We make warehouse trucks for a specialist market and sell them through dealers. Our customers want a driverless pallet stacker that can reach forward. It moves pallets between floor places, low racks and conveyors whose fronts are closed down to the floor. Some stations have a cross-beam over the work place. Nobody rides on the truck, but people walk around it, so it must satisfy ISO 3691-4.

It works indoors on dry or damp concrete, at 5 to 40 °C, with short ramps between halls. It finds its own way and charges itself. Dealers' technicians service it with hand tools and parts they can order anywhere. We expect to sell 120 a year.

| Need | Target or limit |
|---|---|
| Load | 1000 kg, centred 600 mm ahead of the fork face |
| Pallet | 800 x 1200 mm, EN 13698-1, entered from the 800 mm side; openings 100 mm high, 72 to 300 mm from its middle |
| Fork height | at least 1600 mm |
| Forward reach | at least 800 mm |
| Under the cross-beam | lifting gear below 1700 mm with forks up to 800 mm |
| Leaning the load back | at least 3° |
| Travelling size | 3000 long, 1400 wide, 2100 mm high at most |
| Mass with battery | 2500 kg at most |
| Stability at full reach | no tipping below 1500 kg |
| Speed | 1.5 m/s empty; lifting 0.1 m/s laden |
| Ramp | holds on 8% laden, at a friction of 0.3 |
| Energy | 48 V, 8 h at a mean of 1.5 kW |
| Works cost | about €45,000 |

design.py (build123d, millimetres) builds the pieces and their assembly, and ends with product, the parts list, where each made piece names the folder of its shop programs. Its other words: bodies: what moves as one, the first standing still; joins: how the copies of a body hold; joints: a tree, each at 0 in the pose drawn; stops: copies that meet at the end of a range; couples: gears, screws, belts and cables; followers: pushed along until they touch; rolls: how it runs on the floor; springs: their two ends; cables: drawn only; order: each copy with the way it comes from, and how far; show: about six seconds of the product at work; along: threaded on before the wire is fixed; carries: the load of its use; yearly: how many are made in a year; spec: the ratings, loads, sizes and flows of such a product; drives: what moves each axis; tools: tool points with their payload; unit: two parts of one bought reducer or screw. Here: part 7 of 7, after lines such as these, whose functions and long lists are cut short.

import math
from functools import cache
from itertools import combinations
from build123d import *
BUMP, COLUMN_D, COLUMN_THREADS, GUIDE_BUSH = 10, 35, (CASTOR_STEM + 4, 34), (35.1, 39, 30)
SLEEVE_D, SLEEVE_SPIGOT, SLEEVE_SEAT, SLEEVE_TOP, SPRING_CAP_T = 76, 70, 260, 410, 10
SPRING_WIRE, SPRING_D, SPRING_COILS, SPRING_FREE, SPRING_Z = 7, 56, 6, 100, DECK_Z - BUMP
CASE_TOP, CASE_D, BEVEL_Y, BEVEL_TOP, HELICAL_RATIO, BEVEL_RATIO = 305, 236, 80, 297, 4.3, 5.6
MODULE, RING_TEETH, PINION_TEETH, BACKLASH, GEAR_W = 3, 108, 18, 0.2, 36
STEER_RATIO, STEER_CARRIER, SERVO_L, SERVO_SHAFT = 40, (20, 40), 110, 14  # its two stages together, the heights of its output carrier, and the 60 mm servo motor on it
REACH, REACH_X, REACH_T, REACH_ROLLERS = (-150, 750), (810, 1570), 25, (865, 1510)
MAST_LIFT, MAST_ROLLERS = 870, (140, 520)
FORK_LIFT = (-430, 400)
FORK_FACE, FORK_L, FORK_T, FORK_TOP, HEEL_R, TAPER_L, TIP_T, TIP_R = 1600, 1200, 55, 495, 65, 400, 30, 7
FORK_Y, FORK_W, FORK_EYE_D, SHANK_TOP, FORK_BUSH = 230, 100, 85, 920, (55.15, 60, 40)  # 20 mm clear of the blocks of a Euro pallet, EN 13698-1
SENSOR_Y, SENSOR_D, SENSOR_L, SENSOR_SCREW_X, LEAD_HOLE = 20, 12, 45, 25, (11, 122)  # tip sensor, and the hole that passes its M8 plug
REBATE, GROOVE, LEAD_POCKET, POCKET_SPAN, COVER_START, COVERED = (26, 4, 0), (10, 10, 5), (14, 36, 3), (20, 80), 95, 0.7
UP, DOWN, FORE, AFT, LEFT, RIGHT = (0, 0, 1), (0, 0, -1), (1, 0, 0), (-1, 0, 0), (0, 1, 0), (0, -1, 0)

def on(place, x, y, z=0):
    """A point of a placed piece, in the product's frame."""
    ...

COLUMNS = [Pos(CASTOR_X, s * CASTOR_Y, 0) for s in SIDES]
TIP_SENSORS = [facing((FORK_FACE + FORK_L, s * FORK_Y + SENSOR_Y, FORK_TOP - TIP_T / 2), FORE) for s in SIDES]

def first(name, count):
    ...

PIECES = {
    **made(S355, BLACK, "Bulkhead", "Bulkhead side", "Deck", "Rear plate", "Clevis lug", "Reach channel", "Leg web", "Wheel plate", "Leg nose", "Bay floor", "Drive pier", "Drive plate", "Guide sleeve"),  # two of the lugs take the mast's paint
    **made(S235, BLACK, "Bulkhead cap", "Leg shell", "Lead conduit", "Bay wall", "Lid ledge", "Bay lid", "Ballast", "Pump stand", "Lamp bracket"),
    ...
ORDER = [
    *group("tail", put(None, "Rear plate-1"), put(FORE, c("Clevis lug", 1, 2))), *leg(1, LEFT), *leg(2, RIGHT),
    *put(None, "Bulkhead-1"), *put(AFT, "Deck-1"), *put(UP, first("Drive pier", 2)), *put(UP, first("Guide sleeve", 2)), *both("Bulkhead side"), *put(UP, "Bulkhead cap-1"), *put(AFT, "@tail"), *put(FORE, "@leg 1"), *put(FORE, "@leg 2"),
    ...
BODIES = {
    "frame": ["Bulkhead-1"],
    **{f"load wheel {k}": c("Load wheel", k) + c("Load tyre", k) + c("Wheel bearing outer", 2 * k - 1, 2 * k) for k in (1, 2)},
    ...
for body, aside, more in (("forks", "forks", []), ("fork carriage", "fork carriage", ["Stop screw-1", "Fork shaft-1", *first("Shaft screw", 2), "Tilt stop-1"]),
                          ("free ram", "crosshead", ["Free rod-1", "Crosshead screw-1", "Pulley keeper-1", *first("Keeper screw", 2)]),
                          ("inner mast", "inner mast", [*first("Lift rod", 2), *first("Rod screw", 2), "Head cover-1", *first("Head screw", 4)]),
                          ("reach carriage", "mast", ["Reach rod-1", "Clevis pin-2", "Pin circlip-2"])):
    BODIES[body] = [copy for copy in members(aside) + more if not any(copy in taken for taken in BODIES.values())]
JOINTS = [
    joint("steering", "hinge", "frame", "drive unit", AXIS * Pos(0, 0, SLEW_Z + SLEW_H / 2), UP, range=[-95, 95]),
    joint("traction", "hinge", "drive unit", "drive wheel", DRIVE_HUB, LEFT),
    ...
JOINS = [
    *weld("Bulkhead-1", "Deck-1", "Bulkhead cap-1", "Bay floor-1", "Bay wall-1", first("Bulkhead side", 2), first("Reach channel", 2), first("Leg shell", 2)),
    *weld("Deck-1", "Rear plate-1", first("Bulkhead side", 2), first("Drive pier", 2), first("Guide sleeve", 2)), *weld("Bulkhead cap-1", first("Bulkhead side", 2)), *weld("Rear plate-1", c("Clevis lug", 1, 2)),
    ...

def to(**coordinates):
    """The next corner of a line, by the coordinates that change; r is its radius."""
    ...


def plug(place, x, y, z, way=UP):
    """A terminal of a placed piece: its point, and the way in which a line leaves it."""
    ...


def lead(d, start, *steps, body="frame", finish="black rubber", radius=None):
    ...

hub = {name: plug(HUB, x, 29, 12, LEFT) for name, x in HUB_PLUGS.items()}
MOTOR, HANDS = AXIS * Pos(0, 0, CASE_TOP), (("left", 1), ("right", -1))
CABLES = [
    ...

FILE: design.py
    *[lead(4, plug(TIP_SENSORS[k], 0, 0, -SENSOR_L, DOWN), to(x=FORK_FACE + FORK_L - LEAD_HOLE[1]), to(x=FORK_FACE + FORK_L - COVER_START - POCKET_SPAN[1], y=s * FORK_Y + FORK_W / 2 - 7),
           to(x=1598, z=FORK_TOP - FORK_T / 2 + GROOVE[2] - 1, r=HEEL_R + FORK_T / 2 - GROOVE[2]), to(x=1577, z=556), to(y=s * FORK_Y + FORK_W / 2 + 20), "fork carriage", to(x=1520), to(y=hub[f"{hand} tip"][0].Y + s * 30),
           hub[f"{hand} tip"], body="forks")
      for k, (hand, s) in enumerate(HANDS)],
]

product = {
    "name": "Autonomous reach stacker, 1000 kg",
    "yearly": 120,
    "pieces": PIECES,
    "bodies": BODIES,
    "joins": JOINS,
    "joints": JOINTS,
    # The chains are set 2 mm long, so that the carriage lands on the lower block and the free ram's own stroke ends just short of the upper; here they end together
    "stops": [*[{"joint": f"castor slide {k}", "at": end, "between": [f"{stop}-{k}", f"Guide sleeve-{k}"]} for k in (1, 2) for end, stop in ((0, "Spring cap"), (BUMP, "Castor head"))],
              *[{"joint": "reach", "at": end, "between": ["Reach rod-1", "Reach barrel-1"]} for end in REACH],
              *[{"joint": "mast lift", "at": end, "between": ["Lift rod-1", "Lift barrel-1"]} for end in (0, MAST_LIFT)],
              *[{"joint": "fork lift", "at": end, "between": ["Stop screw-1", f"Carriage stop-{k}"]} for k, end in enumerate(FORK_LIFT, 1)]],
    "couples": [
        {"follows": "bevel shaft", "drive": "traction", "ratio": BEVEL_RATIO, "between": ["Reducer shaft-1", "Reducer output-1"], "unit": True},
        {"follows": "traction rotor", "drive": "bevel shaft", "ratio": -HELICAL_RATIO, "between": ["Reducer pinion-1", "Reducer shaft-1"], "unit": True},
        {"follows": "steering pinion", "drive": "steering", "ratio": -RING_TEETH / PINION_TEETH, "between": ["Steering pinion-1", "Slewing outer ring-1"]},
        {"follows": "steering rotor", "drive": "steering pinion", "ratio": STEER_RATIO, "between": ["Steering rotor-1", "Steering shaft-1"], "unit": True},
        {"follows": "encoder pinion", "drive": "steering", "ratio": -RING_TEETH / PINION_TEETH, "between": ["Encoder pinion-1", "Slewing outer ring-1"]},
        {"follows": "free ram", "drive": "fork lift", "ratio": 0.5, "cable": True},  # the ram drives the carriage through the chains, whose pulleys turn with them
    ],
    "followers": [{"joint": "tilt", "between": ["Tilt bar-1", "Tilt plunger-1"], "toward": -1}, {"joint": "tilt ram 2", "between": ["Tilt plunger-2", "Tilt bar-1"], "toward": 1}],
    "springs": [{"copy": f"Castor spring-{k}", "from": [f"castor slide {k}", on(place, 0, 0, SPRING_Z)], "to": ["frame", on(place, 0, 0, SLEEVE_SEAT)]} for k, place in enumerate(COLUMNS, 1)],
    "rolls": {"along": FORE, "driven_by": "traction", "wheels": [["traction", "Drive tyre-1"], *[[f"load wheel {k}", f"Load tyre-{k}"] for k in (1, 2)], *[[f"castor wheel {k}", f"Castor tyre-{2 * k}"] for k in (1, 2)]]},
    # Cylinders are rated at 70 bar and peak at the relief valve's 75; the fork lift's figures are those at the carriage, behind the chains
    "drives": [
        {"joint": "traction", "by": ["Traction stator-1", "Traction rotor-1"], "rated": 155, "peak": 390, "speed": 745, "brake": True},
        {"joint": "steering", "by": ["Steering stator-1", "Steering rotor-1"], "rated": 260, "peak": 520, "speed": 60},
        {"joint": "reach", "by": ["Reach barrel-1", "Reach rod-1"], "rated": 6700, "peak": 7200, "speed": 150, "brake": True},
        {"joint": "mast lift", "by": ["Lift barrel-1", "Lift rod-1"], "rated": 17600, "peak": 18800, "speed": 113, "brake": True},
        {"joint": "fork lift", "by": ["Free barrel-1", "Free rod-1"], "rated": 17600, "peak": 18800, "speed": 113, "brake": True},
        {"joint": "tilt ram 1", "by": ["Tilt barrel-1", "Tilt plunger-1"], "rated": 27500, "peak": 29400, "speed": 12, "brake": True},
    ],
    "tools": [{"on": "Fork-1", "at": [FORK_FACE + 600, 0, FORK_TOP], "payload_kg": 1000}],
    "carries": [{"on": first("Fork", 2), "newtons": 9810}],
    "cables": CABLES,
    "order": ORDER,
    "show": [
        {"move": {"fork lift": -410}, "seconds": 1},
        {"move": {"reach": 740}, "seconds": 1},
        {"move": {"fork lift": 390, "tilt ram 1": 20}, "seconds": 1.2},
        {"move": {"mast lift": 860, "reach": -140}, "seconds": 1.4},
        {"move": {"mast lift": 0, "fork lift": 0, "tilt ram 1": 0, "traction": -120}, "seconds": 1.4},
        {"move": {"steering": 90}, "seconds": 0.6},
        {"move": {"steering": 0, "reach": 0}, "seconds": 0.6},
    ],
    "spec": {"grams": 1800000, "size": [2820, None, 1900], "volts": 48, "watts": 1500, "run_hours": 8, "loads": [{"in": "Manifold-1", "bar": 110}],
             "work": [{"drive": name, "by": "fluid", "out": name, "travel": travel, "newtons": 9810, "rated": 17600} for name, travel in (("fork lift", FORK_LIFT[1] - FORK_LIFT[0]), ("mast lift", MAST_LIFT))]},
}
